We mould plastic and rubber and stamp sheet metal for garden-tool brands, and I want a product of our own: a robotic lawn mower that needs no boundary wire, for people with up to 600 m² of lawn who won't bury a cable. Plan on 60,000 a year. Our toolroom builds two-plate moulds with plain slides, no unscrewing cores, and we have nobody to machine mouldings afterwards. Assembly is by hand.

It should cut 220 mm wide at any height from 20 to 50 mm, set by the owner without tools, and get round the whole 600 m² in a day. It has to climb a 40% slope and mow for 100 minutes on a charge, drawing about 25 W on average. Keep it within 650 x 500 x 280 mm and 11 kg, so one person can carry it to the shed. It lives outside all season and people will hose it down, underneath too, so IPX6. It will run into garden furniture at full speed and has to notice. The robotic mower safety standard, IEC 60335-2-107, applies. The cutter must be standing still within 2 seconds of somebody lifting the machine or pressing stop.

Some things are settled. The battery is an 18 V, 4 Ah pack, 68 x 96 x 41 mm and 660 g. The navigation people are giving us a computer module of 94 x 48 x 22 mm, a small camera that must look forward, and a satellite receiver of 44 x 44 x 13 mm that needs open sky. The dock has two charging contacts, 56 mm apart and 130 mm above the ground, and gives 21 V at 1.3 A.

**Design reasoning**

**What the lawn asks**

I design for 9.9 kg, or 97 N. On a 40% slope, 36 N pulls the mower back, and grass adds about 9 N of rolling drag. The other cases are a full-speed bump, a hose from below, and a hand that lifts the machine while it cuts.

**Design decisions**

1. **Rear drive, with the weight on the axle.** Two driven rear wheels also steer. The gearmotors lie on the axle line with the battery between them, which puts an estimated two thirds of the weight on the driven wheels. Climbing then needs a grip of 39 N (the slope's 36 and the casters' drag) / 60 N = 0.65. With the battery 250 mm further forward, about 5 N would leave those wheels and the need would rise to 0.71.

2. **208 mm wheels at 38 rpm.** That gives 0.41 m/s. Torque per wheel is 45 N x 0.104 m / 2 = 2.34 N m. The bought gearmotor (120:1, three planetary stages) gives 2.4 rated and 4.5 peak. If a kerb puts 200 N on a wheel, the shaft's weakest section, 10 mm with a flat and 25 mm inside the wheel's middle, sees 200 x 25 / 85 = 59 MPa. Even tripled by the notch there, that's under the 300 or so at which plain C45 yields. A sintered steel hub drives the plastic wheel through four pins. At peak torque each carries 62 N, or 2.7 MPa on the web. The nut ends up bearing on steel, so creep in the plastic can't loosen it.

3. **Two casters on a rocking beam.** One central caster would flatten a strip just before the blades reach it. The pair runs 114 to 156 mm from the centreline, outside the 110 mm blade radius. On a rigid frame, a hollow would unload a drive wheel, so the beam rocks 2.8° each way, about 6.6 mm at each caster. The casters swing past the cutter's guard with at least 11 mm to spare, even with the beam rocked.

4. **Three small pivoting blades.** The computer, camera and receiver take 5 W and driving about 7 W, so 25 W leaves some 13 W for the disc, or 0.05 N m at 2,400 rpm. The motor is rated at 0.1 and peaks at 0.15. A rigid steel bar of 220 x 40 x 2 would strike a stone with 18 J. A 2.6 g blade carries 0.7 J and folds back under the disc. A skid plate turns freely beneath, so the lawn doesn't brake the disc.

5. **The whole cutting motor moves up and down.** The motor drives the disc directly and sits in a keyed cup that slides in the chassis, sealed by a rubber bellows. A knob turns a thread of 7.5 mm lead, so four turns cover the 30 mm. Twelve detent flutes give steps of 0.6 mm; whether they hold against vibration is to be tested. The mould's draft costs something here: play between cup and guide grows from 0.4 mm a side at the lowest setting to 0.66 at the highest.

6. **A sealed chassis inside a loose shell.** Sealing the outer skin would mean sealing the wheel arches, hatch and camera. A tub and lid have one joint about 1.2 m long, with 4 mm foam cord pressed to 2.7 mm by 14 screws outside the seal. Magnets on the shell and stop bar work Hall sensors through the wall, so neither needs a hole.

7. **Four posts let the shell give and rise.** A bumper on the nose alone wouldn't notice a lift. The shell stands on four rubber columns, together about 20 N/mm, that snap onto sprung plungers with 10 mm of lift. Behind the columns, about 8 kg at 0.41 m/s carries 0.67 J. Eight millimetres of travel absorb 0.64 J, so a full-speed bump reaches the stops, two ribs on the lid.

8. **Stopping without a processor.** Two latched channels cut all three drives and short the motor windings. The stop bar acts at once. A lift acts after about 0.2 s, because the shell's tail jumps in a collision. I estimate that the disc stands 1.5 s after braking starts.

9. **Sky above, dock behind.** The receiver sits on a steel plate under a cap that is the highest point, at 243 mm. The nose moves in a bump and holds the camera, so charging contacts go on the tub, behind a slot in the rear panel.

**How the pieces are made**

- Shell, covers, lid, pod, caps and knob: ASA, injection moulded, for sun. The shell is 3.4 mm thick and the covers 3.0.
- Tub, drive wheels, guard and battery clamp: PP-GF30, moulded.
- Beam, cup, yoke, disc and caster halves: PA6-GF30, moulded, for stiffness. Crush ribs grip the bearings, so no seat is machined.
- Spindle, post heads and detent: acetal, for sliding. The spindle has flats where its mould parts, and the nut has one turn of thread, so neither needs an unscrewing core.
- Tyres: TPE, moulded over the drive wheels and stretched over the casters. Bellows, keypad and columns: pressed EPDM.
- Blades, skid plate, ground plane and charging contacts: stamped.
- From outside: sintered wheel hubs, turned disc hub, bent caster stems, headed blade screws, springs and boards.
- Bought: motors, battery, navigation modules, bearings, seals, inserts, magnets and screws.

**Cables**

Leads plug into the top edge of the main board, across the tub's rear; the one for the nose runs forward beside the cutting unit. The cutting motor's lead has slack for its travel. The lid's leads allow 150 mm of lift, and the camera's lets the shell rise 200 mm. The camera and charging leads leave through moulded-on grommets.

**Assembly and service**

1. Press each outer bearing into its bare flange, slide the gearmotor's shaft through, and screw both units into the tub.
2. Fit battery, clamp, computer and main board.
3. Fit the bellows and the assembled cutting unit.
4. Build up the lid, lay the cord, plug in and screw down. Add knob, detent and contacts.
5. Bolt on the beam with its casters.
6. Fit guard, disc and skid plate from below, then hubs, wheels and caps.
7. Build the shell, plug in the camera and press the shell onto its posts.

Blade screws come out through 11 mm holes in the skid plate. The shell pulls off; with the knob removed, 14 screws open the chassis.

**Check against the brief**

- Size: met, about 589 x 452 x 243 mm within 650 x 500 x 280.
- Mass: met, 9.9 kg against 11.
- Dock and given parts: met. The contacts, 56 mm apart, span 121 to 144 mm up; battery, computer and receiver fit as given.
- 60,000 a year: not shown. Mould cycles and hand assembly time have to be worked out.
- Cut: met, 220 mm wide, 20 to 50 mm high, no tools.
- 600 m² a day: met on paper. 0.22 x 0.41 x 6,000 s, less a quarter for overlap, is about 410 m² a charge. Two charges with some 200 minutes between them are enough.
- 100 minutes at 25 W: to be tested. The pack's 72 Wh would allow 43 W.
- 40% slope: not met at a sharp foot, and otherwise not shown. Torque has under 3% in hand at rated load, on a guessed drag, so the drag has to be measured and a stronger gearmotor chosen if it's higher. Grip on wet grass is to be tested. A sharp foot is a miss already: it rises (136 - 7) x 0.4 = 52 mm under the nose, whose hem is at 50. The casters must go further forward, or the nose get shorter, before the hem is lowered.
- Stop in 2 s: to be tested. The estimate is 1.5 s from the bar and 1.7 s after a lift.
- Bumps: to be tested. A full-speed hit uses all the travel, with the wheels' push on top, so the blow on the ribs has to be worked out first.
- IPX6: to be tested. The longest gap between lid screws is 120 mm, at the rear. Weathering over a season outdoors needs a test too.
- Safety standard: not met yet, and still to be tested. With the shell at rest, the blades are about 114 mm inside the skirt at the sides and 139 at the nose, but its hem is 41 to 50 mm off the ground. A hand or a small child's foot fits under that, and under the rear panel, 72 mm up and some 220 mm behind the blades. The rim of the cutter's guard is level with the skid plate, 8 mm under the blades. That leaves 12 mm to the ground at the lowest cut, but 42 at the highest, where a rim 4 mm under the blades would leave 46. So before release the hem must come down, at the rear too, until the standard's probes stay clear of the blades, at the highest cut too. It may cost clearance at kerbs and at the foot of a slope and, like the guard's rim, press some grass flat before the blades. How a lower nose gets over a sharp slope's foot has to be worked out, perhaps with the casters further forward. The model doesn't have the lower hem yet.
- Tooling: met. All plastic mouldings open with two plates and slides, and none is machined.

design.py (build123d, millimetres) builds the pieces and their assembly, and ends with product, the parts list, where each made piece names the folder of its shop programs. Its other words: bodies: what moves as one, the first standing still; joins: how the copies of a body hold; joints: a tree, each at 0 in the pose drawn; stops: copies that meet at the end of a range; couples: gears, screws, belts and cables; rolls: how it runs on the floor; springs: their two ends; cables: drawn only; order: each copy with the way it comes from, and how far; show: about six seconds of the product at work; along: threaded on before the wire is fixed; bends: pressed aside as the other moves; yearly: how many are made in a year; spec: the ratings, loads, sizes and flows of such a product; drives: what moves each axis. Part 1 of 3:

FILE: design.py
"""Wire-free robotic lawn mower with a camera pod: 590 x 450 x 250, 9.9 kg, 220 mm cut, 18 V 4 Ah.

x points to the mower's left, y to its rear, z up; the drive axle lies at y = 0.
Outlines are lists of corners (x, y, radius); those of symmetric pieces give the left half, rear to front.
"""
import math
from functools import cache

from build123d import *


# ---- Skin
SHELL_WALL, COVER_WALL, SEAM = 3.4, 3.0, 0.8
RECESS = 3.3  # of the deck, under cover, hatch and pod
SET_BACK = 5  # of the deck's wall behind the cover's edge
SEAM_X, SIDE_X = 76, 200
CORNER_R, ROOT_R = 1.5, 1  # in the mouldings: between two walls, and at the root of a rib or boss
BOSS_ROOT_R = 0.8  # behind a face that shows, where more would leave a sink mark
SHUT_OFF = 3  # degrees of lean where the halves of a mould shut on each other
SHELL_FOLDS = [(32, 113, 210), (126, 80, 216), (199, -127, 141)]  # where the frame and the deck turn into the tail, and where the skirt ends: rounded inside
SPRUE_LAND = 231.4  # the deck's crests are flat at this height, so that the scar of the sprue clears the cover
# The top, row by row: y; height in the middle and at SEAM_X; x and height of the crest; height halfway out and at SIDE_X
TOP = [(160, 207, 205, 146, 216, 212, 206), (120, 213, 210, 147, 223, 219, 212), (80, 217, 215, 148, 228, 225, 218),
       (40, 220, 218, 150, 233, 229, 221), (0, 222, 219, 152, 235, 231, 223), (-40, 224, 221, 149, 236, 230, 219),
       (-80, 226, 222, 135, 231, 220, 205), (-120, 227, 222, 117, 223, 208, 187), (-160, 226, 220, 110, 214, 197, 171),
       (-200, 223, 216, 112, 207, 188, 160), (-240, 217, 210, 120, 198, 179, 151), (-280, 207, 200, 124, 188, 170, 143),
       (-320, 191, 185, 124, 174, 158, 133), (-360, 171, 165, 124, 154, 139, 116), (-400, 148, 141, 124, 130, 114, 92),
       (-440, 120, 113, 124, 102, 86, 64)]
FLANK_Z, FLANK_LEAN = 140, 3
FLANK = [(0, 147), (55, 143), (100, 133), (135, 119), (166, 100), (188, 77), (199, 50), (202, 10), (202, -40), (199, -80), (192, -118),
         (184, -160), (180, -205), (179, -260), (178, -305), (173, -335), (163, -356), (149, -372), (126, -388), (89, -405), (45, -415), (0, -418)]
TAIL_Z, TAIL_SLOPE = 179, 0.84
TAIL = [(0, 145), (67, 139), (100, 131), (150, 110), (200, 88), (235, 72)]
# The skirt, round the nose: x, y and height of its crease; inset and height of its shoulder; inset and height of the gutter's lip
SKIRT = [(223, -100, 85, 9, 129, 47, 156), (225, -155, 83, 9, 136, 46, 160), (224, -205, 80, 10, 131, 43, 157), (221, -250, 77, 10, 125, 37, 150),
         (216, -294, 75, 9, 119, 32, 143), (207, -331, 73, 8, 115, 28, 138), (193, -362, 72, 7, 112, 25, 133), (173, -385, 72, 7, 110, 23, 130),
         (148, -403, 72, 6, 108, 21, 127), (108, -419, 72, 6, 107, 17, 125), (58, -430, 72, 6, 105, 16, 124), (0, -434, 72, 6, 104, 15, 124)]
SKIRT_END = [(224, -161), (201, -113)]
PANEL_TOP = 174
HEM = [(200, PANEL_TOP), (96, PANEL_TOP, 3), (64, 203, 15), (20, 211, 60), (-42, 214, 30), (-109, 147, 12), (-112, 85), (-116, 41, 4), (-193, 41, 10), (-203, 50, 6), (-480, 50)]  # (y, z)
COVER_EDGE = [(80, 124, 6), (138, 92, 150), (186, 54, 22), (186, -45, 12), (157, -66, 25), (124, -158, 16), (173, -202.3, 4), (215, -212), (215, -450)]
FRAME_EDGE = [(80, 124, 6), (67, 109, 4), (79, -10, 400), (73, -139)]
FRAME_TIP = (46, -125)
RIDGE = [(60, 112), (75, 112), (81, 50), (79, -8), (60, -8)]  # a strip of the cover beside the frame, which stands 1.2 proud
HATCH_EDGE = [(0, -131), (25, -130, 60), FRAME_TIP, (73, -139), (66, -225, 200), (56.5, -268, 18), (0, -270)]
HATCH_GAP = [(0, -271), (59.5, -269, 20)]  # the cover's edge, where the hatch's front dips
OPENING = [(47, 102, 12), (63, -8, 100), (53, -122, 14), (30, -134, 10)]
POD_EDGE = [(0, -306), (59, -308, 18), (89, -406), (98, -436)]
POD_FRONT = [(0, -420), (45, -417), (89, -408), (110, -401)]
POD_FOOT, POD_CHIN, POD_CHIN_X = 127, 112, (61, 72)
TOWER_Y, TOWER_TOP, TOWER_HALF, TOWER_LEAN = (-410, -305), (186, 196.5), (34, 47), 7
WINDOW_Y, WINDOW_Z, WINDOW, LENS_Z = -404, 150, (51, 27), 156
MOUTH_Z, MOUTH = 149.5, [(34.5, -21.5, 5), (30.5, 21.5, 5)]
WING_PEGS = [(17, -16), (46, -7)]
PANEL = [(0, 147), (55, 143), (100, 133), (135, 119), (166, 100), (190, 80)]
PANEL_RISE = [(40, -7), (96, 7), (108, 3), (120, 5), (140, 3), (200, -4)]  # (z, how far it stands out)
PANEL_EDGE = [(163, PANEL_TOP - SEAM, 2), (150, 155, 10), (147, 72, 20)]  # (x, z)
SLOT_Z, SLOT = 130, (122, 14)
CONSOLE_Z = 214
CAP = [(CONSOLE_Z + 1, (56, -15), (47, -120)), (226, (54, -25), (45, -117)), (243, (38, -48), (32, -93))]  # z, rear corner, front corner
STRIP_GATE = 37  # along the light strip's inner edge
CAP_GATE = 1.2  # the gate reaches so far under the cap's rear rim
BAR_Y, BAR_FOOT = 78, 196
BAR = [(BAR_FOOT, (52, 57), (46, 98)), (217, (51, 58), (45, 97)), (225, (44, 64), (40, 90))]
KEYPAD, KEYPAD_RIM = [(50, 54, 4), (55.6, -11, 4)], 1.8
LAMP_WINDOW, LAMPS = [(22, 3, 4), (31, -9, 0.5)], [(6, 0.5), (0, 0.5), (-6, 0.5)]
KEYS = [(17, 36, 30, 15), (-17, 36, 30, 15), (26, 18, 15, 15), (0, 18, 30, 15), (-26, 18, 15, 15)]  # x, y, width, depth

# ---- Wheels
AXLE_Z, WHEEL_X, TYRE_WIDTH, TYRE_R, RIM_R, LUGS = 104, 191, 32, 97.5, 94, 16
WEB_Z, WEB, STAR_R, STAR_FLAT, HOOK_R = -12.6, 4, 84, 72, 80
CAP_SLOT = [(10, -4, 1), (44, -4, 1), (44, 4, 1), (10, 4, 1)]
CASTER_X, SWIVEL_Y, TRAIL, CASTER_R, CASTER_WIDTH = 135, -325, 26, 36, 42

# ---- Under the skin: fixings of the shell
COVER_SCREWS = [(112, 72), (112, -100), (142, -275), (112, -355)]
POD_SCREWS = [(54, -332), (68, -380)]
PANEL_SCREWS, PANEL_TAB_Z = [(44, 128), (122, 107)], 168
WELL_DEPTH, WELL_FLOOR = 18, 2.6
HINGE_Y, HINGE_Z, HINGE_PIN, HINGE_X, HATCH_OPEN = -245, 203.5, 6, 69, 85
TAIL_X, TAIL_LENGTH, TAIL_PAD = 55, 20, 18  # the hatch's tails meet pads under the deck, so far behind the hinge
CATCH, CATCH_Z = (58, -152), 212
LIFT_MAGNETS, LIFT_MAGNET_Z, SHELL_LIFT = [(30, -286), (92, 24)], 172, 10  # nose, tail
BUMPER = (-3, 8)  # the shell gives so far forward and rearward
POSTS, POST_GROOVE = [(136, 30, 171), (124, -226, 150)], 32  # x, y, top of the lid's tower; the shell lies so far above it
DISC_Y, KNOB_WELL_Z, KNOB_WELL = -185, 194, 86

# ---- Chassis
WALL, FLOOR_Z, RIM_Z, FLANGE, LID_Z = 4, 74, 144, 3, 168
FLOOR, CEILING = FLOOR_Z + WALL, LID_Z - WALL
TUB, TUB_DRAFT = [(118, 105, 28), (118, -70, 40), (100, -105, 40), (100, -250, 30), (62, -300, 20)], 1.5
CORD, GROOVE_Z, LIP = 4, 138, 6.6
LID_SCREWS, LUG, LUG_Z = [(60, 114.5), (127.5, 62), (127.5, -48), (109.5, -130), (109.5, -195), (88.6, -280.7), (45, -309.5)], 9, 126.5
PILOT, SMALL_PILOT = 3.2, 2.3  # for thread-forming screws of 3.9 and 2.9
CONTACT, CONTACT_FACE, CONTACT_SIZE = (28, 121), 133.5, (16, 23, 0.6, 1.8)  # width, height, thickness, radius
BATTERY, BATTERY_Z, CLAMP_SCREW, CLAMP_Z = (68, 96, 41), FLOOR + 3, (17, 59), 93
BOARD_Y, BOARD_Z, BOARD, BOARD_STAY, LAMINATE = 84, 80, (190, 78), 32, 1.6
VISION_Z, VISION_SCREWS = 88, [(43, -77), (43, -117)]
VISION_SOCKETS = {"main board": (-37, -92), "camera": (37, -86), "satellite": (37, -108)}
CONSOLE = [(50.5, 55, 4), (56.6, -12, 60), (47.3, -121, 17)]
KEY_BOARD, KEY_BOARD_Z, KEY_BOARD_SCREWS = (45, -2, 50), 204, [(40, 45), (13, 5)]
SWITCH_HEIGHT, KEY_PLAY = 5, 0.3  # tactile switch 6 x 6 x 5, travel 0.25
SENSOR_BOARD, TAIL_BOARD, SENSOR_BOARD_Z = (38, -290, -268), (98, 18, 36), 159.5  # half width, front, rear
SENSOR_SCREWS = [(17, -281), (78, 27)]  # nose, tail
LIFT_SWITCH, BUMP_SENSOR = 3, 10  # so far behind their magnet
CAP_SCREWS, ANTENNA_Y, PLANE, LEAD_HOLE, LID_SPRUE = [(32, -40), (28, -100)], -70, 1, (0, -36), (0, -100)
PLATFORM_Z, BAR_POST, BAR_GUIDE, BAR_TRAVEL, BAR_MAGNET = 182, (61, BAR_Y), (188, 203), 5, (32, 63, 208.6)
CAMERA_GROMMET, CHARGER_GROMMET, GROMMET_HOLE, VENT = (74, -250), (-76, 116), 16, (78, -150)  # (x, y) in the lid, (x, z) in the tub's rear wall
HANDLE, HANDLE_Z = [(36, 129), (60, 127.4)], 84
PLUNGER, POST_GUIDE, POST_SPRING, TOWER_LENGTH, BALL, BALL_Z = 8, 14, 20, 38, 10.4, 10.5
POST_COIL, STOP_COIL = (10.2, 0.7), (16, 1)  # outside diameter, wire
CAMERA_SCREW, CAMERA_SEAT, CAMERA_FACE = (30.5, WINDOW_Z), -392, WINDOW_Y + 3

# ---- Drive and casters
PAD_X, PAD_SCREW, GASKET, MOTOR_X, MOTOR_PLATE = 131, 20, 1.5, 132.25, 4
GEARBOX_D, GEARBOX_PILOT, GEARBOX_PCD = 42, 25, 35
GASKET_BORE, LIMITER = GEARBOX_D - 1, 6.6  # the gasket hugs the gearbox; the flange's limiters pass through it
SEAT_X, SHOULDER_X, THREAD_X, SHAFT_END = 138, 150, 176.5, 190.5
RIB_ANGLE = 12  # a rib stands behind each side of a spoke
SHAFT_D = 11.97  # 12 f7: it slides through the flange's bearing
HUB_D, HUB_FLANGE, HUB_PINS, HUB_PIN, HUB_BORE, NIP = 17, 46, 18, 6, 10.05, 0.2
MOTOR_SOCKET = (68, 7)  # behind the mounting face, deep
BEAM_Z, BEAM_DEPTH, BEAM_HEIGHT, BEAM_ROCK = 109, 28, 30, 2.8
PIVOT_Y, SLEEVE, PIVOT_INSERT = -310.6, 28.8, (8, 10.2, 12.7)  # insert: thread, its maker's hole, length; 11 over the knurl
STEM, STEM_BEND, STEM_SIDE, STEM_Z, STEM_TOP, STEM_END = 8, 12, 40, 80, 129, 23
CASTER_SEAT = 12
CIRCLIP, GROOVE = 0.8, (7.6, 0.9)  # DIN 471, 8 x 0.8
STEM_PIN, STEM_PIN_X = (2, 12), -20.1  # a spring pin keeps the wheel off the stem's bend
SEAT_608, SEAT_6801, CRUSH = 22.1, 21, 0.2  # for ball bearings 22 and 21 across, which crush ribs grip; circlips, lip seal or skid plate also shut each one in

# ---- Cutting unit, drawn at a cutting height of 35
CUT_Z, CUT_TRAVEL, SWATH = 35, 15, 220
GUIDE_TOP, CUP_D, CUP_Z, COLLAR_R = 115, 70, 58, 46
CUP_FLANGE = GUIDE_TOP + CUT_TRAVEL
MOTOR_Z, CUTTER_PCD, GUARD_R, GUARD_SCREW_R, MOTOR_RING = CUP_Z + 4, 36, 118, 30, 43
GUARD_RIM, GUARD_FALL, COMB = CUT_Z - 8, 6, (13, 9, 10)  # slots: count, degrees apart, width
YOKE_Z, YOKE_R, NUT_LENGTH = 143, 40, 15
LEAD, SPINDLE_D, ROOT_D, TOOTH_Z, SPINDLE_Z, SPINDLE_TOP = 7.5, 24, 19, 146.5, 128, 200
DOME_Z, JOURNAL, JOURNAL_TOP, SEAL_Z = 180, 20, 189, 182
KNOB_D, KNOB_TOP, FLUTES, DETENT_SCREW, LEAF_Z = 62, 212, 12, (34.6, 29), DOME_Z + 1.7
DETENT_TOP = DOME_Z + 4
HUB_TOP, DISC_Z, DISC_R, DISC_SCREW_R = 54, 44, 96, 16
BLADE, BLADE_R, BLADE_HOLE, BLADE_SEAT = (35, 18, 0.6), 85, 6, CUT_Z + 1.2
SKID_Z, SKID_R, SKID_SCREW_R, SKID = 28, 95, 18, 1
BEVEL, BLADE_INSERT = 20, (4, 5.7, 7)  # 6.3 over the knurl
SKID_BREAK = 0.25  # the rim and the large holes are coined on both sides, so that no burr meets a hand
SKID_HOLES = [((0, 1), 18), ((SKID_SCREW_R, 3), 3.2), ((BLADE_R, 3), 11)]  # (radius, count), diameter; the blade screws come out through the last

# ---- Plugs along the main board's top edge, by x
PLUGS = {"left motor": 79, "tail": 61, "cutting motor": 45, "battery": 21, "charger": 7, "vision": -6, "nose": -21, "keypad": -50, "right motor": -77}
PLUG_Z = BOARD_Z + BOARD[1] - 8
KEY_PLUG, TAIL_PLUG = -29, 40


# ======== Drawing aids
def tan(degrees):
    return math.tan(math.radians(degrees))


def both(half):
    """A left half and its mirror image."""
    return list(half) + [(-p[0], *p[1:]) for p in reversed(half) if p[0]]


def across(half):
    """A left half, given from the middle outward, as one run from left to right."""
    return list(reversed(half)) + [(-p[0], *p[1:]) for p in half[1:]]


def rectangle(x0, x1, y0, y1, r=0):
    return [(x0, y0, r), (x1, y0, r), (x1, y1, r), (x0, y1, r)]


def polar(r, degrees):
    return r * math.cos(math.radians(degrees)), r * math.sin(math.radians(degrees))


def outline(corners, z=0, grow=0):
    """The closed wire through corners (x, y, radius) at height z, grown outward."""
    points, count = [Vector(c[0], c[1], z) for c in corners], len(corners)
    sense = math.copysign(1, sum(points[k - 1].cross(points[k]).Z for k in range(count)))
    ways = [(points[k] - points[k - 1]).normalized() for k in range(count)]
    runs = []
    for k, corner in enumerate(corners):
        a, b = ways[k], ways[(k + 1) % count]
        out = Vector(a.Y + b.Y, -a.X - b.X) * (sense / (1 + a.dot(b)))
        point, turn = points[k] + out * grow, math.atan2(a.cross(b).Z * sense, a.dot(b))
        if len(corner) > 2 and corner[2] and abs(turn) > 1e-4:
            r = max(corner[2] + math.copysign(1, turn) * grow, 0.4)
            leg = r * math.tan(abs(turn) / 2)
            runs.append((point - a * leg, point + (b - a).normalized() * (r / math.cos(turn / 2) - r), point + b * leg))
        else:
            runs.append((point,))
    edges = []
    for run, following in zip(runs, runs[1:] + runs[:1]):
        edges += [Edge.make_three_point_arc(*run)] if len(run) > 1 else []
        edges.append(Edge.make_line(run[-1], following[0]))
    return Wire(edges)


def ruled(*wires):
    return Solid.make_loft(list(wires), ruled=True)


def prism(corners, z0, z1, grow=0, draft=0):
    """The outline from z0 to z1, narrowing toward z1 by the draft angle."""
    if not draft:
        return Solid.extrude(Face(outline(corners, z0, grow)), (0, 0, z1 - z0))
    return ruled(outline(corners, z0, grow), outline(corners, z1, grow - abs(z1 - z0) * tan(draft)))


def plan(corners, z=0, grow=0):
    return Face(outline(corners, z, grow))


def section(profile):
    """A sketch of corners (r, z, radius) in the XZ plane."""
    return Face(Plane.XZ * outline(profile))


def turned(profile, at=(0, 0, 0)):
    return Pos(*at) * Solid.revolve(section(profile), 360, Axis.Z)


def pin(x, y, z0, z1, d, draft=0):
    """A round of diameter d at z0 that narrows toward z1."""
    return turned([(0, z0), (d / 2, z0), (d / 2 - abs(z1 - z0) * tan(draft), z1), (0, z1)], (x, y, 0))


def tube(x, y, z0, z1, outside, inside, draft=0.5):
    """A ring that stands on z0 and thins toward z1."""
    lean = abs(z1 - z0) * tan(draft)
    return turned([(inside / 2, z0), (outside / 2, z0), (outside / 2 - lean, z1), (inside / 2 + lean, z1)], (x, y, 0))


def rib(a, b, z0, z1, thick, draft=0.5):
    """A rib from a to b that stands on z0."""
    (x0, y0), (x1, y1) = a, b
    length = math.hypot(x1 - x0, y1 - y0)
    return Pos(x0, y0) * Rot(0, 0, math.degrees(math.atan2(y1 - y0, x1 - x0))) * prism(rectangle(0, length, -thick / 2, thick / 2), z0, z1, 0, draft)


def ring_of(shape, count, start=0):
    return [Rot(0, 0, start + 360 * k / count) * shape for k in range(count)]


def crush_ribs(d, floor, mouth):
    """Twelve ribs round the seat of a bearing d across, each with a lead-in at the mouth."""
    lead = mouth - math.copysign(0.8, mouth - floor)
    return [turned([(0, floor), (1, floor), (1, lead), (0.6, mouth), (0, mouth)], (x, y, 0)) for x, y in circle_of((d - CRUSH) / 2 + 1, 12, 15)]


def circle_of(r, count, start=0):
    return [polar(r, start + 360 * k / count) for k in range(count)]


def pairs(places):
    """Each place on the left and on the right."""
    return [(side * p[0], *p[1:]) for p in places for side in (1, -1)]


def inset(points, distance, closed=False):
    """A clockwise run of points, moved inward."""
    moved = []
    for k, p in enumerate(points):
        before, after = (points[k - 1], points[(k + 1) % len(points)]) if closed else (points[max(k - 1, 0)], points[min(k + 1, len(points) - 1)])
        way = ((Vector(*p[:2]) - Vector(*before[:2])).normalized() if before != p else Vector()) + ((Vector(*after[:2]) - Vector(*p[:2])).normalized() if after != p else Vector())
        way = way.normalized()
        moved.append((p[0] + way.Y * distance, p[1] - way.X * distance))
    return moved


def bowed(half, z, shift, back_y):
    """A closed wire: a symmetric curve, shifted along y, and three lines that close it at back_y."""
    edge = Edge.make_spline([Vector(x, y + shift, z) for x, y in across(half)])
    a, b = edge @ 0, edge @ 1
    return Wire([edge, *Wire.make_polygon([b, (b.X, back_y, z), (a.X, back_y, z), a], close=False).edges()])


def flat_on(face, axis, value):
    return face.geom_type == GeomType.PLANE and all(abs(tuple(p)[axis] - value) < 1e-3 for p in (face.center(), *face.vertices()))


def sharp_edges(shape, inside):
    """The edges of a solid at which two faces meet in an inside corner, or in an outside one."""
    sides = {}
    for face in shape.faces():
        for edge in face.edges():
            sides.setdefault(edge, []).append((face.normal_at(edge @ 0.5), edge % 0.5))
    turn = lambda one, other: one[0].cross(other[0]).dot(one[1])
    return ShapeList(edge for edge, pair in sides.items() if len(pair) == 2 and turn(*pair) * (-1 if inside else 1) > 0.3)


def boss_roots(shape):
    """The corners round the feet of a moulding's screw bosses."""
    return [edge for edge in sharp_edges(shape, True) if edge.is_closed and edge.length > 20]


def rounded(room, r, mouth):
    """The room of a pocket with its corners rounded, but for those at the height of its mouth."""
    return room.fillet(r, [edge for edge in sharp_edges(room, False) if abs(edge.center().Z - mouth) > 0.01])


def left(shape):
    return shape & prism(rectangle(0, 400, -600, 300), -100, 400)


def whole(half):
    """A left half, stitched to its mirror image."""
    faces = [face for face in half.faces() if not flat_on(face, 0, 0)]
    return Solid(Shell(faces + [face.mirror(Plane.YZ) for face in faces])).fix()


def hollow(outside, room, floor):
    """The wall between two left halves, from the height of floor upward."""
    bodies = [body - prism(rectangle(-50, 300, -500, 200), floor - 100, floor) for body in (outside, room)]
    rims = []
    for plane in ((0, 0), (2, floor)):
        big, small = ([face for face in body.faces() if flat_on(face, *plane)] for body in bodies)
        rims += Compound(big).cut(*small).faces()
    return Solid(Shell(rims + [face for body in bodies for face in body.faces() if not flat_on(face, 0, 0) and not flat_on(face, 2, floor)])).fix()


ALONG_X = Plane.YZ  # outlines in (y, z), heights along +x
FORWARD = Plane.XZ  # outlines in (x, z), heights along -y


# ======== The skin's surfaces; depth is measured inward from the outside
@cache
def top_net():
    """Points of the top surface: a crowned middle, a slope up to the fender's crest, and a fall to the side."""
    net = []
    for y, middle, seam, crest_x, crest, half, side in TOP:
        span, reach, fender = crest_x - SEAM_X, SIDE_X - crest_x, min(max((y + 180) / 100, 0), 1)
        start = 2 * (seam - middle) / SEAM_X * span * (1 - fender) + (crest - seam) * 0.4 * fender
        inner = lambda t: (SEAM_X + t * span, seam + start * t + (crest - seam - start) * t * t * (1 + 0.7 * fender * (1 - t)))
        outer = lambda t: (crest_x + t * reach, crest + (4 * half - 3 * crest - side) * t + 2 * (crest + side - 2 * half) * t * t)
        crown = lambda t: (t * SEAM_X, middle + (seam - middle) * t * t)
        row = [crown(0), crown(0.4), crown(0.75), inner(0.04), inner(0.3), inner(0.58), inner(0.83), (crest_x, crest - 0.5 * fender), outer(0.2), outer(0.48), outer(0.85), outer(0.9 + 30 / reach)]
        net.append([Vector(x, y, z) for x, z in across(row)])
    return net


def under_net(net, depth, floor):
    """The solid under a net of points, whose rows lie across y."""
    sections = []
    for i, row in enumerate(net):
        points = []
        for j, p in enumerate(row):
            normal = (net[min(i + 1, len(net) - 1)][j] - net[max(i - 1, 0)][j]).cross(row[min(j + 1, len(row) - 1)] - row[max(j - 1, 0)]).normalized()
            points.append(p - Vector(0, 0, depth / abs(normal.Z)))
        a, b, out = points[0], points[-1], Vector(math.copysign(3 - depth / 4, points[0].X), 0, 0)
        rim = Wire.make_polygon([b, Vector(b.X, b.Y, floor - depth) - out, Vector(a.X, a.Y, floor - depth) + out, a], close=False)
        sections.append(Wire([Edge.make_spline(points, parameters=list(range(len(points)))), *rim.edges()]))
    return Solid.make_loft(sections)


def top_z(x, y):
    """The height of the top surface."""
    net = top_net()
    k = min(max(int((TOP[0][0] - y) / (TOP[0][0] - TOP[1][0])), 1), len(net) - 3)
    t = (TOP[k][0] - y) / (TOP[0][0] - TOP[1][0])
    weights = (-t * (1 - t) * (2 - t) / 6, (1 - t * t) * (2 - t) / 2, t * (1 + t) * (2 - t) / 2, -t * (1 - t * t) / 6)
    row = [[sum(w * tuple(p)[i] for w, p in zip(weights, column)) for i in (0, 2)] for column in zip(*net[k - 1:k + 3])]
    near = sorted(row, key=lambda p: abs(p[0] - x))[:3]
    return sum(z * math.prod((x - other) / (at - other) for other, _ in near if other != at) for at, z in near)


@cache
def under_top(depth):
    return under_net(top_net(), depth, 0)


@cache
def inside_flank(depth):
    """The left half of what the side walls enclose."""
    loop = both(FLANK)
    run = [*range(-2, len(FLANK) + 2)]
    pace = [sum(math.dist(loop[i], loop[i + 1]) for i in run[:k]) for k in range(len(run))]
    rings = [(z, inset(loop, depth + (z - FLANK_Z) * tan(FLANK_LEAN), True)) for z in (32 - depth, 250)]
    edges = [Edge.make_spline([Vector(*ring[i], z) for i in run], parameters=pace) for z, ring in rings]
    return left(ruled(*(Wire([edge, Edge.make_line(edge @ 1, edge @ 0)]) for edge in edges)))


@cache
def before_tail(depth):
    shift = lambda z: (TAIL_Z - z) * TAIL_SLOPE - depth * 1.36
    return ruled(*(bowed(TAIL, z, shift(z), -470 - depth) for z in (-40 - depth, 270 + depth)))


def hull(depth):
    return inside_flank(depth) & before_tail(depth) & under_top(depth)


@cache
def skirt(depth):
    """The bumper round the nose. Its lowest band leans out with the mould's draft."""
    run, sections, floor, deep = both(SKIRT), [], 18 - 2 * depth, 56 + 2 * depth
    for (x, y, crease, shoulder_in, shoulder, lip_in, lip), inward in zip(run, inset(run, 1)):
        way = Vector(inward[0] - x, inward[1] - y)
        profile = [(-(crease - floor) * tan(1.5), floor), (0, crease), (shoulder_in, shoulder, 10), (lip_in, lip, 4), (deep, lip + 2), (deep, floor)]
        sections.append(Plane((x, y, 0), x_dir=way, z_dir=way.cross(Vector(0, 0, 1))) * outline(profile, 0, -depth))
    (x0, y0), (x1, y1) = SKIRT_END
    slant = (x0 - x1) / (y1 - y0)
    reach = both([(x1 - slant * 9, y1 + 9), (x0 + slant * 60, y0 - 60), (x0 + slant * 60, -480)])
    ends = ruled(*(outline(reach, z, (SKIRT[1][2] - z) * tan(4) - depth) for z in (10, 190)))
    return Solid.make_loft(sections) & left(ends)


def deck_plan(grow):
    """What the cover, the hatch and the pod take up, seen from above."""
    half = [FRAME_TIP] + FRAME_EDGE[:0:-1] + COVER_EDGE
    return prism(both(half), 100, 260, grow - 0.7, -0.4)


def shell_form(depth, wells, wider=()):
    """The left half of the shell as a solid body, before its hem and openings are cut."""
    deck = (inside_flank(SET_BACK + depth) + wider) & before_tail(RECESS + depth) & under_top(RECESS + depth)
    land = prism(rectangle(120, 180, -100, 60), SPRUE_LAND - depth, 260)
    return (hull(depth) - deck_plan(depth)) + deck.cut(*wells, land) + skirt(depth)


def under_hem():
    """All that lies under the skirt's hem, the wheel arches and the tail."""
    middle = prism(both([(50, 134), (127, 113), (150, 88), (155, 50), (155, -130)]), 160, 230)
    return ALONG_X * prism(HEM + [(-480, -60), (200, -60)], -300, 300) - middle


# ======== Shell, covers and pod
def well_z(x, y):
    return round(top_z(x, y)) - WELL_DEPTH


def wells():
    """Cups that hang from the left half of the shell's deck: x, y, height of the floor, diameter inside, diameter of the hole."""
    return ([(x, y, well_z(x, y), 10, 4.5) for x, y in COVER_SCREWS + POD_SCREWS] + [(x, y, z + POST_GROOVE + WELL_FLOOR, 29, 19) for x, y, z in POSTS]
            + [(x, y, LIFT_MAGNET_Z, 8.4, 0) for x, y in LIFT_MAGNETS] + [(*CATCH, CATCH_Z - 3, 12, 0), (0, DISC_Y, KNOB_WELL_Z, KNOB_WELL, 80)])


def cups(depth):
    """The room in the wells and in the hinge's cradle, grown by depth."""
    cradle = rectangle(HINGE_X - 6.4, HINGE_X + 0.4, HINGE_Y - HINGE_PIN / 2 - 0.2, HINGE_Y + HINGE_PIN / 2 + 0.2, 0.5)
    return [pin(x, y, z - depth, top_z(x, y) + d / 2, d + 1.8 * depth, -2) for x, y, z, d, _ in wells()] + [prism(cradle, HINGE_Z - HINGE_PIN / 2 - 0.1 - depth, 220, 0.9 * depth, -1)]


def chin_notch():
    low, high = POD_CHIN_X[0] + SEAM, POD_CHIN_X[1] + SEAM
    return ruled(*(outline(rectangle(-x, x, -450, y), z) for x, y, z in ((low, -395, POD_CHIN - SEAM), (high, -394, POD_FOOT), (high + 2, -392, 160))))


def blended(half, inside):
    """Rounds the long corners between the shell's walls, and those round its wells."""
    corners = [edge for edge in sharp_edges(half, inside) if edge.center().X > 1 and edge.center().Z > 100]
    half = half.fillet(CORNER_R, [edge for edge in corners if edge.length > 200])
    corners = sharp_edges(half, inside)
    small_wells = [edge for edge in corners if edge.is_closed and edge.length > 30]
    knob_well = [edge for edge in corners if abs(edge.center().Y - DISC_Y) < 5 and 1 < edge.center().X < KNOB_WELL]
    return half.fillet(BOSS_ROOT_R, small_wells + knob_well)


def shell_outside():
    return blended(shell_form(0, cups(0)).solid(), True)


def shell_room():
    """The shell's inside, less its wells, the bosses for the rear panel and the pad that stops the hatch."""
    bosses = [pin(x, y, PANEL_TAB_Z, 230, 8.4, -0.6) - pin(x, y, PANEL_TAB_Z - 1, PANEL_TAB_Z + 23, PILOT + 0.1, 0.5) for x, y in PANEL_SCREWS]
    bosses.append(pin(TAIL_X, HINGE_Y + TAIL_PAD + 2.5, HINGE_Z + HINGE_PIN / 2 - TAIL_PAD / tan(HATCH_OPEN) - 0.1, 220, 5, -1))
    arch = prism([(170, -4), (191, -4), (191, 46), (189.8, 53), (186, 62), (181, 69), (170, 69)], 110, 244)  # over the wheel the deck reaches the flank
    room = blended(shell_form(SHELL_WALL, cups(WELL_FLOOR), [arch]).solid(), False)
    folds = [sharp_edges(room, False).sort_by_distance(place)[0] for place in SHELL_FOLDS]
    return room.fillet(CORNER_R, folds).cut(*bosses)


def shell_openings():
    """For the console, the hatch's hinge, the camera and the pod's chin, and the holes in the wells."""
    return [prism(both(OPENING), 204, 240, -0.4, -SHUT_OFF), prism(rectangle(-63.4, 63.4, HINGE_Y - 28, HINGE_Y + 10, 1), 192, 220, -0.3, -SHUT_OFF),
            chin_notch() + prism(both([(36, -335, 5), (36, -364, 4), (56, -370, 4), (58, -400)]), 132, 195, -0.4, -SHUT_OFF), *(pin(x, y, z - 4, z + 1, hole, -1) for x, y, z, _, hole in wells() if hole)]


def make_shell():
    with BuildPart() as half:
        add(hollow(shell_outside(), shell_room(), 36))
        add([under_hem(), *shell_openings()], mode=Mode.SUBTRACT)
    return whole(half.part)


def screw_bosses(places):
    return [pin(x, y, well_z(x, y), 250, 8.2, -0.6) for x, y in places]


def screw_holes(places):
    return [pin(x, y, well_z(x, y), well_z(x, y) + 14, PILOT, 0.5) for x, y in places]


def cover_plan(z0=100):
    edge = both([*HATCH_GAP, HATCH_EDGE[4], *FRAME_EDGE[:0:-1], *COVER_EDGE])
    return prism(edge, z0, 260, -SEAM) - prism(both(POD_EDGE), z0 - 1, 261, SEAM)


def under_cover():
    keeper = pin(HINGE_X - 3, HINGE_Y, HINGE_Z + HINGE_PIN / 2 + 0.2, 220, 3.4, -1)  # closes the hinge's cradle
    return (under_top(COVER_WALL) & before_tail(COVER_WALL)).cut(*(boss - hole for boss, hole in zip(screw_bosses(COVER_SCREWS), screw_holes(COVER_SCREWS))), keeper)


def make_cover():
    with BuildPart() as half:
        add(hull(0))
        add(Pos(0, 0, 1.2) * under_top(0) & before_tail(0.4) & prism(RIDGE, 206, 226, 1, 8))
        add(under_cover(), mode=Mode.SUBTRACT)
        add(cover_plan(), mode=Mode.INTERSECT)
        fillet(sharp_edges(half.part, True).sort_by(SortBy.LENGTH)[-1], CORNER_R)  # inside the fold at its tail
        fillet(boss_roots(half.part), BOSS_ROOT_R)
    return whole(half.part)


@cache
def under_hatch(depth):
    """The top surface with the hatch's raised, bevelled panel."""
    def height(x, y):
        margin = min(69 + (y + 180) * 0.09 - abs(x), y + 270, 0.7 * (y + 270 + 56 - abs(x)) - 1)
        return top_z(x, y) + min(max(margin / 24, 0), 1) * (2 + 1.8 * min(max((-y - 170) / 60, 0), 1))
    return under_net([[Vector(x, y, height(x, y)) for x in range(-96, 97, 8)] for y in range(-294, -99, 8)], depth, 170)


def hatch_plan():
    return prism(both(HATCH_EDGE), 180, 240, -SEAM - 0.2, -0.8)


def hinge_webs(reach):
    """The webs that carry the hatch's pins, from its tails out to reach."""
    return [prism(rectangle(side * TAIL_X, side * reach, HINGE_Y - HINGE_PIN / 2, HINGE_Y + HINGE_PIN / 2), HINGE_Z, 230, 0.1, -SHUT_OFF) for side in (1, -1)]


def make_hatch():
    with BuildPart() as hatch:
        add(under_hatch(0) & hatch_plan())
        # Tails, which stop it when open, and the webs of its pins
        r, tip = HINGE_PIN / 2, HINGE_Z - TAIL_LENGTH
        tail = ALONG_X * prism([(HINGE_Y + r - 0.2, tip), (HINGE_Y + r + 0.3, 230), (HINGE_Y - 24, 230), (HINGE_Y - 10, HINGE_Z), (HINGE_Y - 1, tip)], -HINGE_X, HINGE_X)
        arms = [tail & rib((side * TAIL_X, HINGE_Y - 30), (side * TAIL_X, HINGE_Y + 9), 231, tip - 1, 3.6) for side in (1, -1)]
        arms += hinge_webs(HINGE_X)
        lips = [rib((side * 17, -131.4), (side * 33, -129.4), 217.5, 240, 2, -1) for side in (1, -1)]  # the finger notch lies between them
        add(under_hatch(COVER_WALL).cut(*arms, *lips, *(pin(x, y, CATCH_Z, 240, 9.4, -1) for x, y in pairs([CATCH]))), mode=Mode.SUBTRACT)
        add([ALONG_X * pin(HINGE_Y, HINGE_Z, side * (TAIL_X + 0.5), side * HINGE_X, HINGE_PIN) for side in (1, -1)])
        add([pin(x, y, CATCH_Z, CATCH_Z + 3, 6.1) for x, y in pairs([CATCH])] + [pin(x, y, CATCH_Z, CATCH_Z + 9, 5.2, 1) for x, y in pairs([CATCH])], mode=Mode.SUBTRACT)
    return hatch.part


@cache
def before_panel(depth):
    return ruled(*(bowed(PANEL, z, out - depth, 40) for z, out in PANEL_RISE))


def panel_plan(depth):
    corners = [(x, z, max(r, depth + CORNER_R + 0.4)) for x, z, r in PANEL_EDGE]
    return FORWARD * prism(both(corners), -70, -170, 0.5 - depth, 0.6)


def slot_plan(depth):
    return FORWARD * prism(rectangle(-SLOT[0] / 2, SLOT[0] / 2, SLOT_Z - SLOT[1] / 2, SLOT_Z + SLOT[1] / 2, 5), -120, -170, depth - 1, -2)


def make_rear_panel():
    with BuildPart() as panel:
        add(before_panel(0) & panel_plan(0))
        add(before_panel(11), mode=Mode.SUBTRACT)
        room = (before_panel(SHELL_WALL) & panel_plan(2.6)).solid()
        room = (room.fillet(CORNER_R, sharp_edges(room, False).filter_by_position(Axis.Y, 75, 170)) - slot_plan(2.2)).solid()
        add(room.fillet(ROOT_R, sharp_edges(room, False).filter_by_position(Axis.Y, 135, 170)), mode=Mode.SUBTRACT)
        # Lugs for the screws, each between two gussets that run down the panel
        for x, y in pairs(PANEL_SCREWS):
            lug = ALONG_X * prism([(y - 7, PANEL_TAB_Z - 0.09), (y - 7, PANEL_TAB_Z - 3), (y + 31, PANEL_TAB_Z - 3.4), (y + 31, PANEL_TAB_Z + 0.3)], x - 12, x + 12)
            web = ALONG_X * prism([(y - 6, PANEL_TAB_Z - 1), (y - 6, PANEL_TAB_Z - 6), (y + 16, PANEL_TAB_Z - 26), (y + 31, PANEL_TAB_Z - 26.5), (y + 31, PANEL_TAB_Z - 1)], x - 12, x + 12)
            gussets = [FORWARD * rib((at, PANEL_TAB_Z), (at, PANEL_TAB_Z - 30), -y - 31, 7 - y, 2.5) & web for at in (x - 7, x + 7)]
            add((prism([(x - 10, y + 30), (x - 9, y - 7, 2), (x + 9, y - 7, 2), (x + 10, y + 30)], PANEL_TAB_Z - 5, PANEL_TAB_Z + 2) & lug).fuse(*gussets) & before_panel(1.5))
            add(pin(x, y, PANEL_TAB_Z + 1, PANEL_TAB_Z - 4, 4.4, 1), mode=Mode.SUBTRACT)
        add(slot_plan(0), mode=Mode.SUBTRACT)
    return panel.part


def tower(depth):
    def section(y, top, half):
        side = lambda z: half + (top - 7 - z) * tan(TOWER_LEAN)
        return FORWARD * outline(both([(half - 7, top, 5), (half, top - 7, 5), (side(90), 90)]), -y, -depth)
    grow = lambda pair, y: pair[0] + (pair[1] - pair[0]) * (y - TOWER_Y[0]) / (TOWER_Y[1] - TOWER_Y[0])
    brow = ALONG_X * prism([(tower_front(80), 80), (tower_front(177), 177, 6), (TOWER_Y[0] + 12, 196), (-280, 230), (-280, 80)], -80, 80, -depth)
    body = ruled(*(section(y, grow(TOWER_TOP, y), grow(TOWER_HALF, y)) for y in (-430, -290))) & brow
    corners = [edge for edge in body.edges() if edge.center().Y < TOWER_Y[0] + 4 + depth and abs(edge.center().X) > 25 - depth and edge.center().Z > 95]
    return body.solid().fillet(CORNER_R if depth else 3, corners)


def tower_front(z):
    return -413 - (177 - z) * tan(5)


def pod_form(depth):
    front = ruled(*(bowed(POD_FRONT, z, depth + (z - POD_FOOT) * tan(10), -280) for z in (85, 215)))
    scoop = ruled(*(FORWARD * outline(both([(76, z + 36), (47, z, 4)]), -y, depth * 0.8) for y, z in ((-432, 104 - depth * 0.7), (-365, 171 - depth * 0.7))))
    return ((under_top(depth) & front) - scoop) + tower(depth)


def under_pod(lift=0):
    return FORWARD * prism([(x, z + lift) for x, z in both([(POD_CHIN_X[0], POD_CHIN), (POD_CHIN_X[1], POD_FOOT), (130, POD_FOOT), (130, 60)])], 270, 460)


def mouth(offset, grow=0):
    """The camera's opening, in the plane of the tower's front."""
    return Plane((0, tower_front(MOUTH_Z), MOUTH_Z), x_dir=(1, 0, 0), z_dir=(0, -1, tan(5))) * outline(both(MOUTH), offset, grow)


def wing_place(side):
    """The tower's side: x runs along it, y up, z outward."""
    run = Vector(side * (TOWER_HALF[1] - TOWER_HALF[0]), TOWER_Y[1] - TOWER_Y[0], TOWER_TOP[1] - TOWER_TOP[0]).normalized()
    out = (run.cross(Vector(-side * tan(TOWER_LEAN), 0, 1)) * side).normalized()
    return Location(Plane((side * TOWER_HALF[0], TOWER_Y[0], TOWER_TOP[0] - 7), x_dir=run * side, z_dir=out))


def make_pod():
    with BuildPart() as pod:
        add((pod_form(0) & prism(both(POD_EDGE), 100, 220)) - under_pod())
        # The scoop blends into the top, and the tower into both
        fillet([edge for edge in sharp_edges(pod.part, False).filter_by_position(Axis.Y, -385, -370) if 40 < abs(edge.center().X) < 50], 3)
        fillet(sharp_edges(pod.part, True).sort_by(Axis.Y)[0], CORNER_R)
        add(pod_form(COVER_WALL).cut(*screw_bosses(pairs(POD_SCREWS))), mode=Mode.SUBTRACT)
        fillet([edge for edge in sharp_edges(pod.part, True).filter_by_position(Axis.Z, POD_FOOT + 3, 160) if not edge.is_closed], CORNER_R)
        fillet(boss_roots(pod.part), BOSS_ROOT_R)
        add([ruled(mouth(-4, -3.2), mouth(1, 0.3)), *screw_holes(pairs(POD_SCREWS))], mode=Mode.SUBTRACT)
        add([wing_place(side) * pin(side * u, v, 1, -4, 4.6, 14) for u, v in WING_PEGS for side in (1, -1)], mode=Mode.SUBTRACT)
    return pod.part


def make_left_wing():
    """Side plate of the pod, with the fin that holds a light strip."""
    with BuildPart() as wing:
        add(prism([(4.5, 0, 1), (2, -38, 5), (40, -15, 60), (66, -6, 3), (68, 0, 1)], 0, 2, 0, 20))
        fin = ALONG_X * prism([(-2.4, -1), (5.6, -1), (4.2, 22), (-1.6, 22)], 0, 80) & FORWARD * prism([(4.5, 0), (8, 15, 1), (66, 9.5, 2), (68, 0)], -10, 10)
        add([fin, rib((7, -30.5), (52, -2.5), 1, 5.5, 4, 12)])
        add([pin(u, v, 0, -2.4, 4, 14) for u, v in WING_PEGS])
        add(prism(rectangle(10, 64, 0.2, 2.8), 2, 24, 0, -0.5), mode=Mode.SUBTRACT)
        add(prism(rectangle(STRIP_GATE - 3, STRIP_GATE + 3, 0.2, 2.8), 2, 1.2, 0, 0.5), mode=Mode.SUBTRACT)  # a pocket for the scar of the strip's gate
    return wing.part


def make_right_wing():
    return mirror(make_left_wing(), Plane.YZ)


def make_light_strip():
    with BuildPart() as strip:
        extrude(plan([(10.1, 2), (63.9, 2), (63.9, 10.4, 1.5), (10.1, 15.6, 1.5)]), 1.25, both=True)
    return strip.part


def pane(y, grow):
    return FORWARD * outline(rectangle(-WINDOW[0] / 2, WINDOW[0] / 2, WINDOW_Z - WINDOW[1] / 2, WINDOW_Z + WINDOW[1] / 2, 4), -y, grow)


def funnel(grow):
    return ruled(mouth(-COVER_WALL, 1.4 * grow - 3.7), pane(WINDOW_Y + grow, 0.3 + grow * 0.8))


def make_camera_hood():
    """The funnel behind the pod's mouth; it carries the window and the camera."""
    with BuildPart() as hood:
        add([funnel(2), ruled(mouth(-COVER_WALL, -2.6), mouth(1.4 - COVER_WALL, -2.65))])  # the spigot locates it in the mouth
        add([FORWARD * pin(x, z, -CAMERA_SEAT, 420, 5.8, -0.5) & ruled(mouth(-COVER_WALL, 9), mouth(-40, 9)) for x, z in pairs([CAMERA_SCREW])])
        add([funnel(0), ruled(mouth(-COVER_WALL, -3.7), mouth(-1, -3.5)), ruled(pane(WINDOW_Y, -1.5), pane(WINDOW_Y + 3, -1.6))], mode=Mode.SUBTRACT)
        add([FORWARD * pin(x, z, -CAMERA_SEAT, 12 - CAMERA_SEAT, SMALL_PILOT, 0.5) for x, z in pairs([CAMERA_SCREW])], mode=Mode.SUBTRACT)
    return hood.part


def camera_gasket_outlines():
    return [rectangle(-WINDOW[0] / 2 - d, WINDOW[0] / 2 + d, -WINDOW[1] / 2 - d, WINDOW[1] / 2 + d, 4 + d) for d in (1, -1.5)]


def make_camera_gasket():
    """Self-adhesive foam, which shuts the room between the lens and the window."""
    return make_frame_gasket(*camera_gasket_outlines())


def faceted(levels, depth, rear_r, front_r):
    """A cap that narrows upward through levels (z, rear corner, front corner)."""
    wires = [outline(both([(*rear, rear_r), (*front, front_r)]), z - (depth if k == len(levels) - 1 else 0.4 * depth if k else depth), -depth * (0.55 if k == len(levels) - 1 else 1.1))
             for k, (z, rear, front) in enumerate(levels)]
    body = ruled(*wires)
    shoulders = [edge for edge in body.edges() if edge.bounding_box().size.Z < 0.01 and edge.center().Z > levels[0][0] + 1]
    return body if depth else body.fillet(2.5, shoulders)


def make_antenna_cap():
    foot = CONSOLE_Z + PLANE
    with BuildPart() as cap:
        add(faceted(CAP, 0, 6, 17))
        add(faceted(CAP, 2.8, 6, 17).cut(*(pin(x, y, foot, 245, 7.8, -0.5) for x, y in pairs(CAP_SCREWS))), mode=Mode.SUBTRACT)
        fillet([edge for edge in sharp_edges(cap.part, True) if not edge.is_closed], CORNER_R)
        fillet(boss_roots(cap.part), BOSS_ROOT_R)
        add([pin(x, y, foot, foot + 2, 7.8, -0.5) for x, y in pairs(CAP_SCREWS)])
        add([pin(x, y, foot, foot + 17.5, PILOT, 0.5) for x, y in pairs(CAP_SCREWS)], mode=Mode.SUBTRACT)
    return cap.part


def gasket_outlines():
    """At the rear the gasket lies further in, clear of the gate's scar under the cap's rim."""
    _, (x0, y0), (x1, y1) = CAP[0]
    return [both([(x0 - d, y0 - d - CAP_GATE - 0.4, 6 - d), (x1 - d, y1 + d, 17 - d)]) for d in (0.3, 4.3)]


def make_frame_gasket(outside, inside):
    with BuildPart() as gasket:
        extrude(plan(outside), GASKET, dir=(0, 0, 1))
        extrude(plan(inside), GASKET, dir=(0, 0, 1), mode=Mode.SUBTRACT)
    return gasket.part


def make_cap_gasket():
    return make_frame_gasket(*gasket_outlines())

def plane_outline():
    return both([(46, -24, 5), (39, -110, 10)])


def make_ground_plane():
    with BuildPart() as plate:
        extrude(plan(plane_outline()), PLANE, dir=(0, 0, 1))
        with Locations(*pairs(CAP_SCREWS)):
            Hole(2.2)
        with Locations(LEAD_HOLE, LID_SPRUE):  # the second clears the stub of the lid's sprue
            Hole(5)
    return plate.part


def make_stop_bar():
    x, y, z = BAR_MAGNET
    with BuildPart() as bar:
        add(faceted(BAR, 0, 4, 10))
        # Ears with sleeves that slide on the lid's posts; their bores are slots, so that the bar tilts if one end is pressed
        add([prism(rectangle(side * 45, side * (BAR_POST[0] + 8.5), BAR_Y - 8.5, BAR_Y + 8.5, 6), BAR_FOOT, BAR_FOOT + 3, 0, 1) for side in (1, -1)])
        add([pin(*post, BAR_FOOT, end, 13.4, 1) for post in pairs([BAR_POST]) for end in BAR_GUIDE])
        fillet([edge for edge in sharp_edges(bar.part, True) if edge.is_closed and edge.center().Z > BAR_FOOT + 1], ROOT_R)
        add([Pos(*post) * prism(rectangle(-4.7, 4.7, -4.2, 4.2, 4), *BAR_GUIDE, 0, 0.5) for post in pairs([BAR_POST])], mode=Mode.SUBTRACT)
        # A pocket for each magnet, which faces the console
        pocket = Pos(0, y) * (prism(rectangle(-7, 7, -4.6, 4.4), z - 5, 230, 0, -0.6) - prism(rectangle(-5, 5, -1.6, 1.6, ROOT_R), z - 5, 230, 0, 0.6))
        add(rounded(faceted(BAR, 2.4, 5, 10).solid(), 1.2, BAR_FOOT - 2.4).cut(*(Pos(side * x, 0) * pocket for side in (1, -1))), mode=Mode.SUBTRACT)
        add([Pos(side * x, y) * prism(rectangle(-5.2, 5.2, -2.65, 2.65), z - 5, z + 5, 0, 0.5) for side in (1, -1)], mode=Mode.SUBTRACT)
    return bar.part


def make_keypad():
    """A rubber mat, bonded over the console's key holes."""
    with BuildPart() as pad:
        extrude(plan(both(KEYPAD), CONSOLE_Z, -KEYPAD_RIM - 0.3), 1, dir=(0, 0, 1))
        add(prism(both(LAMP_WINDOW), CONSOLE_Z, CONSOLE_Z + 1, 0.3), mode=Mode.SUBTRACT)
        add([prism(rectangle(x - w / 2 + 0.5, x + w / 2 - 0.5, y - d / 2, y + d / 2, 2), CONSOLE_Z + 1, CONSOLE_Z + 1.6, 0, 40) for x, y, w, d in KEYS])
        add([pin(x, y, CONSOLE_Z, KEY_BOARD_Z + SWITCH_HEIGHT + KEY_PLAY, 4.6, 1) for x, y, _, _ in KEYS])  # plungers
    return pad.part


def make_lamp_window():
    """Smoked pane in the keypad's front edge, bonded to the console."""
    with BuildPart() as window:
        add(prism(both(LAMP_WINDOW), CONSOLE_Z, CONSOLE_Z + 1.2, 0, 3))
        add([pin(x, y, CONSOLE_Z, KEY_BOARD_Z + 2, 2.4, 1) for x, y in LAMPS])  # a light pipe over each lamp
    return window.part


# ======== Chassis
def tub_form(depth):
    body = prism(both(TUB), RIM_Z + depth, FLOOR_Z + depth, -depth, TUB_DRAFT)
    return body.fillet(7 - depth, body.faces().sort_by(Axis.Z)[0].edges())


def band(z0, z1, middle, width, draft):
    """A ring that follows the tub's rim, so far outside its wall, and thins toward z1."""
    return prism(both(TUB), z0, z1, middle + width / 2, draft) - prism(both(TUB), z0, z1, middle - width / 2, -draft)


def cup_form(top, bottom, grow, draft=0.5):
    """The motor cup's outside with its two keys; the guide in the tub has the same taper."""
    return pin(0, 0, top, bottom, CUP_D + 2 * grow, draft) + prism(rectangle(-CUP_D / 2 - 2.5, CUP_D / 2 + 2.5, -2.5, 2.5), top, bottom, grow, draft)


def pad_screws():
    return [(y, z) for y in (PAD_SCREW, -PAD_SCREW) for z in (PAD_SCREW, -PAD_SCREW)]


def make_tub():
    wall_x, front, outside, room = TUB[0][0] - 2.5, -TUB[-1][1] - 2, tub_form(0), tub_form(WALL)
    clamp_screws = pairs([CLAMP_SCREW, (CLAMP_SCREW[0], -CLAMP_SCREW[1])])
    with BuildPart() as tub:
        add(outside)
        # Rim with its screw lugs; the arms of the charging contacts back them against the dock; two fins stop the rear panel
        add(ruled(*(outline(both(TUB), z, grow) for z, grow in ((RIM_Z, LIP), (GROOVE_Z - 2, LIP - 0.2), (GROOVE_Z - 3.4, -1)))))
        add([pin(x, y, RIM_Z, LUG_Z, LUG, 1) for x, y in pairs(LID_SCREWS + [CONTACT])])
        add([rib((x, TUB[0][1] - 2), (x, CONTACT_FACE - sum(CONTACT_SIZE[2:])), RIM_Z, LUG_Z + 1, 3) for x, y in pairs([CONTACT])])
        add([rib((x, TUB[0][1] - 6), (x, 130), RIM_Z, PANEL_EDGE[-1][1] - 1, 4) for x, y in pairs(LID_SCREWS[:1])])
        # Carrying handle between the fins, with 24 of room for the fingers; it ends so high that a hand lifts the shell first
        add(prism([(x, y + 1.9) for x, y in both(HANDLE[::-1])] + [(x, y - 1.9) for x, y in both(HANDLE[::-1])[::-1]], RIM_Z, HANDLE_Z, 0, 0.5))
        # Pads for the gearmotors; the boss of the beam's pivot, and the ribs that the beam bears on when a caster meets a kerb
        for side in (1, -1):
            add([ALONG_X * pin(0, AXLE_Z, side * wall_x, side * PAD_X, GEARBOX_D + 7.6, 1)]
                + [ALONG_X * pin(y, AXLE_Z + z, side * wall_x, side * PAD_X, 8.8, 1) for y, z in pad_screws()])
        add([FORWARD * pin(0, BEAM_Z, front, -PIVOT_Y, 19, 1), FORWARD * tube(0, BEAM_Z, front, -PIVOT_Y, 32, 26, 1)])
        add([rib((x, 1 - front), (x, PIVOT_Y), RIM_Z - 1, BEAM_Z - BEAM_HEIGHT / 2 - 2, 4) for x, y in pairs(LID_SCREWS[-1:])])
        fillet([edge for edge in sharp_edges(tub.part, True) if outside.is_inside(edge.center(), 0.01)], ROOT_R)
        add([room, rounded(band(RIM_Z, GROOVE_Z, CORD / 2, CORD + 0.4, 1).solid(), CORNER_R, RIM_Z)], mode=Mode.SUBTRACT)
        # Guide of the motor cup, and the collar for the bellows
        add([pin(0, DISC_Y, FLOOR, GUIDE_TOP, CUP_D + 6.6, 0.5), prism(rectangle(-41, 41, DISC_Y - 5.6, DISC_Y + 5.6, 2), FLOOR, GUIDE_TOP, 0, 0.5),
             tube(0, DISC_Y, FLOOR, FLOOR + 9, 2 * COLLAR_R, 2 * COLLAR_R - 5)])
        # Battery bay, saddles for the gearmotors, and floor ribs
        add(prism(rectangle(-BATTERY[0] / 2, BATTERY[0] / 2, -BATTERY[1] / 2, BATTERY[1] / 2, 6), FLOOR, FLOOR + 12, 2.8, 1)
            - prism(rectangle(-BATTERY[0] / 2, BATTERY[0] / 2, -BATTERY[1] / 2, BATTERY[1] / 2, 6), FLOOR, FLOOR + 12, 0.3, -1))
        add([rib((x, -22), (x, 22), FLOOR, AXLE_Z - 12, 2.6) - ALONG_X * pin(0, AXLE_Z, x - 5, x + 5, GEARBOX_D + 0.4) for x in (92, -92)])
        add([rib((side * x0, y0), (side * x1, y1), FLOOR - 1, FLOOR + 9, 2.6) for side in (1, -1) for x0, y0, x1, y1 in
             ((35.5, 36, 114, 36), (35.5, -36, 114, -36), (66, -36, 66, -245), (66, -130, 96, -130), (66, -185, 96, -185), (45, -245, 45, -296))] + [rib((-96, -245), (96, -245), FLOOR - 1, FLOOR + 9, 2.6)])
        # Posts and stays of the main board
        for side in (1, -1):
            edge = side * BOARD[0] / 2
            add([prism(rectangle(edge - side * 4, edge + side * 3.5, BOARD_Y - 3.3, BOARD_Y + 3.3), FLOOR, BOARD_Z + 48, 0, 0.5),
                 rib((edge, BOARD_Y), (side * 114, BOARD_Y), FLOOR - 1, BOARD_Z + 40, 2.6),
                 rib((side * BOARD_STAY, BOARD_Y + LAMINATE / 2), (side * BOARD_STAY, TUB[0][1] - 2.6), FLOOR - 1, BOARD_Z + 50, 2.6)])
        # Bosses, and the roots of all that stands in the tub
        add([pin(x, y, FLOOR, CLAMP_Z, 8.4, 1) for x, y in clamp_screws] + [pin(x, y, FLOOR, VISION_Z, 6.6, 1) for x, y in pairs(VISION_SCREWS)])
        fillet([edge for edge in sharp_edges(tub.part, True) if FLOOR - 0.1 < edge.center().Z < GROOVE_Z and room.is_inside(edge.center())], ROOT_R)
        # The guide's bore; its mouth is chamfered, and clears the root of the cup's flange
        add([Pos(0, DISC_Y) * bore for bore in (cup_form(GUIDE_TOP, FLOOR_Z, 0.4), cup_form(GUIDE_TOP, GUIDE_TOP - 1.2, 1.4, 45))], mode=Mode.SUBTRACT)
        # Slots of the main board, and the pilot holes
        add([prism(rectangle(side * (BOARD[0] / 2 - 6), side * (BOARD[0] / 2 + 0.5), BOARD_Y - LAMINATE / 2, BOARD_Y + LAMINATE / 2), BOARD_Z, BOARD_Z + 50, 0.1, -0.5) for side in (1, -1)], mode=Mode.SUBTRACT)
        holes = [pin(x, y, RIM_Z, LUG_Z + 3, PILOT, 0.5) for x, y in pairs(LID_SCREWS + [CONTACT])]
        holes += [pin(x, y, CLAMP_Z, FLOOR, PILOT, 0.5) for x, y in clamp_screws] + [pin(x, y, VISION_Z, FLOOR, SMALL_PILOT, 0.5) for x, y in pairs(VISION_SCREWS)]
        for side in (1, -1):
            holes += [ALONG_X * pin(0, AXLE_Z, side * PAD_X, side * (wall_x - 6), GEARBOX_D + 0.8, 0.6), ALONG_X * pin(0, AXLE_Z, side * PAD_X, side * (PAD_X - 1), GEARBOX_D + 1.6, 30)]
            holes += [ALONG_X * pin(y, AXLE_Z + z, side * PAD_X, side * (wall_x + 2), PILOT, 0.5) for y, z in pad_screws()]
        holes.append(FORWARD * pin(*CHARGER_GROMMET, WALL + 2 - TUB[0][1], -TUB[0][1], GROMMET_HOLE, -0.5))
        add(holes + [FORWARD * pin(0, BEAM_Z, -PIVOT_Y, -PIVOT_Y - PIVOT_INSERT[2] - 1, PIVOT_INSERT[1])], mode=Mode.SUBTRACT)
    return tub.part


def lid_form(depth):
    """The lid's vault, the dome over the cutting unit, the console, and the stop bar's platform."""
    vault = prism(both(TUB), RIM_Z - depth, LID_Z - depth, -0.9 * depth, 6)
    vault = vault.fillet(5.5 - depth, vault.faces().sort_by(Axis.Z)[-1].edges())
    console = [(x, y, max(r, depth + CORNER_R + 0.5)) for x, y, r in CONSOLE]
    humps = [pin(0, DISC_Y, DOME_Z - depth, CEILING - 5, 2 * (53 - depth), -5), prism(both(console), CONSOLE_Z - depth, CEILING - 5, -depth, -1),
             prism(rectangle(-71, 71, 40, 95, 10), PLATFORM_Z - depth, CEILING - 5, -depth, -2)]
    return vault.fuse(*(rounded(hump, CORNER_R, CEILING - 5) if depth else hump for hump in humps))


def detent_screws():
    return [(DETENT_SCREW[0], DISC_Y + side * DETENT_SCREW[1]) for side in (1, -1)]


def tower_bore(x, y, top):
    """The plunger's guide, its spring's room, and the step that its washer meets; the washer never leaves the bore."""
    seat, r = top - POST_GUIDE, PLUNGER / 2
    step, foot = seat - POST_SPRING + SHELL_LIFT, top - TOWER_LENGTH
    return turned([(0, foot), (7.2, foot), (6.65, foot + 1), (6.5, step), (5.5, step), (5.4, seat), (r + 0.3, seat), (r + 0.15, top), (0, top)], (x, y, 0))
